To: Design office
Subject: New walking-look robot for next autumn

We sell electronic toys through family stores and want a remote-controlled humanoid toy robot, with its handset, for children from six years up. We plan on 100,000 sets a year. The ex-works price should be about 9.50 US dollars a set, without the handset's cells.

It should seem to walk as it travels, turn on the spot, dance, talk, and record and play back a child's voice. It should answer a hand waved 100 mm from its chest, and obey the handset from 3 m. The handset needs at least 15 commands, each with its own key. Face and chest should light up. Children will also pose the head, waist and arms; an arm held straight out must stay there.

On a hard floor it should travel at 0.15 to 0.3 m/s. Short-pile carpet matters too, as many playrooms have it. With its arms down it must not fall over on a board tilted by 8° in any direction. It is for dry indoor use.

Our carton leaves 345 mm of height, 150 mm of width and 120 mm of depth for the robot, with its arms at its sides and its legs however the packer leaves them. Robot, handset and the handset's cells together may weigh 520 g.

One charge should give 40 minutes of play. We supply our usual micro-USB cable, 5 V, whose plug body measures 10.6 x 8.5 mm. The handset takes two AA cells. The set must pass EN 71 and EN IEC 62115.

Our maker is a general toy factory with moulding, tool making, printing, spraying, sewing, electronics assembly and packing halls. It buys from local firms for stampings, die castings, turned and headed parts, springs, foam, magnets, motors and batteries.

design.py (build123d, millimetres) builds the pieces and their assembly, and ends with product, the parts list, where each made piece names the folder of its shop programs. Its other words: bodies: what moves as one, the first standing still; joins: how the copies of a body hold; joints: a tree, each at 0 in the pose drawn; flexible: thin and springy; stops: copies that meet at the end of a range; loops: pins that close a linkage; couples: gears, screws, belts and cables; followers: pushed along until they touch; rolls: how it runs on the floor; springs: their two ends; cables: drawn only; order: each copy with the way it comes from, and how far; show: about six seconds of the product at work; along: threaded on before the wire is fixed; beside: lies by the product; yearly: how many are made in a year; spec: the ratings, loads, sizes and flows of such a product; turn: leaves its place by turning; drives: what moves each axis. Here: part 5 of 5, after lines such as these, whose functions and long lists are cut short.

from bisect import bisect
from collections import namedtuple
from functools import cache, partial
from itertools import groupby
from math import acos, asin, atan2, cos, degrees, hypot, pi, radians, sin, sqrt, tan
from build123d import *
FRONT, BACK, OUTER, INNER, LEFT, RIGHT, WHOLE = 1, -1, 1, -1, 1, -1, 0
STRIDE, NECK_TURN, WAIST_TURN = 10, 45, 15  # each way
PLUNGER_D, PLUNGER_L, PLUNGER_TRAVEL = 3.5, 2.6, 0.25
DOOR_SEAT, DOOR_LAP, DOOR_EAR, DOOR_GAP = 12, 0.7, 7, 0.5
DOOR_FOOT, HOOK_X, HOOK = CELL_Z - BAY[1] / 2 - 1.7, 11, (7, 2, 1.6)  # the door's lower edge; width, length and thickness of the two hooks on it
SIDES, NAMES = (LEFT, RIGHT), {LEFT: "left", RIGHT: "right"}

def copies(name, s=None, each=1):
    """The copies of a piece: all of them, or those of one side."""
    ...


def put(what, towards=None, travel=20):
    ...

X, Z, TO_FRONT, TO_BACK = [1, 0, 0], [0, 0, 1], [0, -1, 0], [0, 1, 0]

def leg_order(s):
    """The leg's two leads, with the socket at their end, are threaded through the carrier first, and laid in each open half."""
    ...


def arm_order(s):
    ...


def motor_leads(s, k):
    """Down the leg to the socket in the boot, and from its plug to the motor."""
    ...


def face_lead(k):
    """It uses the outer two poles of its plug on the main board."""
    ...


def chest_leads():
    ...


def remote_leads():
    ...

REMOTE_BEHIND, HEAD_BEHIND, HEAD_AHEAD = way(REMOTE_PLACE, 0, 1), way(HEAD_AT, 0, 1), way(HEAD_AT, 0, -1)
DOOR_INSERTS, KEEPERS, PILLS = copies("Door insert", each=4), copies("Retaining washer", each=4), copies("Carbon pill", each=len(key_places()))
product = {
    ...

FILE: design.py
    # Supply. 5 V, 0.3 A from the USB socket feeds the charger on the charge board, which reaches the cell through the main board.
    # A third lead brings that 5 V, divided to 3 V, to an input of the controller, which keeps the H-bridge asleep while the cable is plugged in.
    # 3.7 V, 2.4 A at most from the cell, through its plug in the bay and a resettable fuse, feeds the twin H-bridge (2 x 0.91 A; two leads to the socket in each boot),
    # the amplifier (0.46 A; two to the speaker), the lamps (0.06 A; two up the neck) and the regulator. Cell, protection, leads and fuse then drop 0.5 V.
    # 3 V, 50 mA from the regulator feeds controller and sound memory, and through a pin of the controller the microphone and the sensor board (five leads).
    # The power key puts all of these to sleep. In the remote 3 V, 0.1 A from two AA cells feeds encoder and emitter through a diode.
    # Motors, speaker, sensor board and charge board get their leads on the bench, each with a keyed plug; the plugs on the boards are left undrawn
    "cables": [*(lead for s in SIDES for k in (0, 1) for lead in motor_leads(s, k)), face_lead(0), face_lead(1), *chest_leads(), *remote_leads()],
    "order": [
        *leg_order(LEFT), *leg_order(RIGHT), *arm_order(LEFT), *arm_order(RIGHT),
        {"group": "face", "steps": [put("Face guide-1"), put("Face board-1", HEAD_BEHIND), put(copies("Face board screw", each=2), HEAD_BEHIND)]},
        {"group": "head", "steps": [put("Head front-1"), put("@face", HEAD_AHEAD, 30), put("Face plate-1", HEAD_AHEAD)]},
        {"group": "chest light", "steps": [put("Chest ring-1"), put("Chest panel-1", TO_FRONT), put("Round key-1", TO_BACK)]},
        {"group": "controller", "steps": [put("Main board-1"), put("Motor driver-1", TO_BACK), *(put([f"Push switch-{k}", f"Switch plunger-{k}"], TO_FRONT) for k in (1, 2)),
                                          put("Microphone-1", TO_FRONT)]},
        {"group": "sensor", "steps": [put("Sensor board-1"), put("Receiver-1", TO_FRONT)]},
        {"group": "chest", "steps": [put("Torso front-1"), put(["@chest light"], TO_BACK, 35), put(["Power key-1", "Sensor bezel-1"], TO_BACK, 35), put("@controller", TO_BACK, 35),
                                     put("@sensor", TO_BACK, 35), put(copies("Board screw", each=6), TO_BACK, 30), put(["Left flank-1", "Right flank-1"], TO_BACK, 30)]},
        {"group": "back", "steps": [put("Torso back-1"), put([*DOOR_INSERTS[:2], "Lead socket-3"], TO_BACK), put(["Speaker-1", "Charge board-1"], TO_FRONT, 30)]},
        {"group": "keys", "steps": [put("Keypad-1"), put(PILLS, REMOTE_BEHIND, 5)]},
        {"group": "remote back", "steps": [put("Remote back-1"), put([*DOOR_INSERTS[2:], *(f"{pole} contact-1" for pole in ("Bridge", "Plus", "Minus"))], REMOTE_BEHIND, 25)]},
        put("Pelvis back-1"), put("Rocker-1", TO_FRONT), put("@left leg", TO_FRONT, 60), put("@right leg", TO_FRONT, 60), put("Pelvis front-1", TO_FRONT, 40),
        put(copies("Pelvis screw", each=2), TO_BACK, 35), put("Waist ring-1", Z),
        put("@back", TO_BACK, 60), put("Neck-1", TO_FRONT, 30), put("@left arm", TO_FRONT, 60), put("@right arm", TO_FRONT, 60), put("@chest", TO_FRONT, 60),
        put(copies("Torso screw", each=6), TO_BACK, 40),
        put("Collar-1", Z), put("Neck ring-1", Z), put("@head", HEAD_AHEAD, 40), put("Head back-1", HEAD_BEHIND, 30), put(copies("Head screw", each=2), HEAD_BEHIND, 45),
        put("Lead plug-3", TO_BACK), put("Lithium cell-1", TO_BACK), put(KEEPERS[:2], TO_BACK),
        {"put": ["Battery door-1"], "turn": {"at": [0, DOOR_SEAT + 4.5, DOOR_FOOT], "axis": [-1, 0, 0], "angle": 14}, "path": [[0, 0.3, 1.2], [0, 20, 0]]},
        put(copies("Door screw", each=2), TO_BACK),
        put("Remote front-1", Z), put("@keys", REMOTE_BEHIND), put("Remote board-1", REMOTE_BEHIND), put("Emitter-1", REMOTE_BEHIND), put("@remote back", REMOTE_BEHIND, 30),
        put(copies("Remote screw", each=3), REMOTE_BEHIND, 25), put("AA cell-1", REMOTE_BEHIND), put("AA cell-2", REMOTE_BEHIND), put(KEEPERS[2:], REMOTE_BEHIND),
        put("Remote door-1", REMOTE_BEHIND), put(copies("Remote door screw", each=2), REMOTE_BEHIND),
    ],
    "show": [
        {"move": {"power key": PLUNGER_TRAVEL}, "seconds": 0.2}, {"light": True, "seconds": 0.2}, {"move": {"power key": 0}, "seconds": 0.1},
        {"move": {"roll": 50, "left knee": -2 * STRIDE, "neck": 30, "left shoulder swing": 45}, "seconds": 1},
        {"move": {"roll": 100, "left knee": 0, "neck": -30, "left shoulder swing": 0, "right shoulder swing": 45}, "seconds": 1},
        {"move": {"neck": 0, "left shoulder lift": 55, "right shoulder lift": 55, "right shoulder swing": 120, "right elbow": 45, "waist": 12}, "seconds": 1.2},
        {"move": {"left arm twist": 60, "right arm twist": -50, "left wrist": 70, "right wrist": -70, "left elbow": -50, "waist": -12}, "seconds": 1},
        {"move": {"left arm twist": 0, "right arm twist": 0, "left wrist": 0, "right wrist": 0, "left elbow": 0, "right elbow": 0, "right shoulder swing": 0, "waist": 0}, "seconds": 1},
        {"move": {"roll": 0, "left shoulder lift": 0, "right shoulder lift": 0}, "seconds": 1},
    ],
    "beside": ["Remote front-1", "Remote back-1"],
    "spec": {"size": [None, None, 310], "grams": 454, "volts": 3.7, "watts": 2.5, "run_hours": 0.67, "use": "toy, indoor"},
}
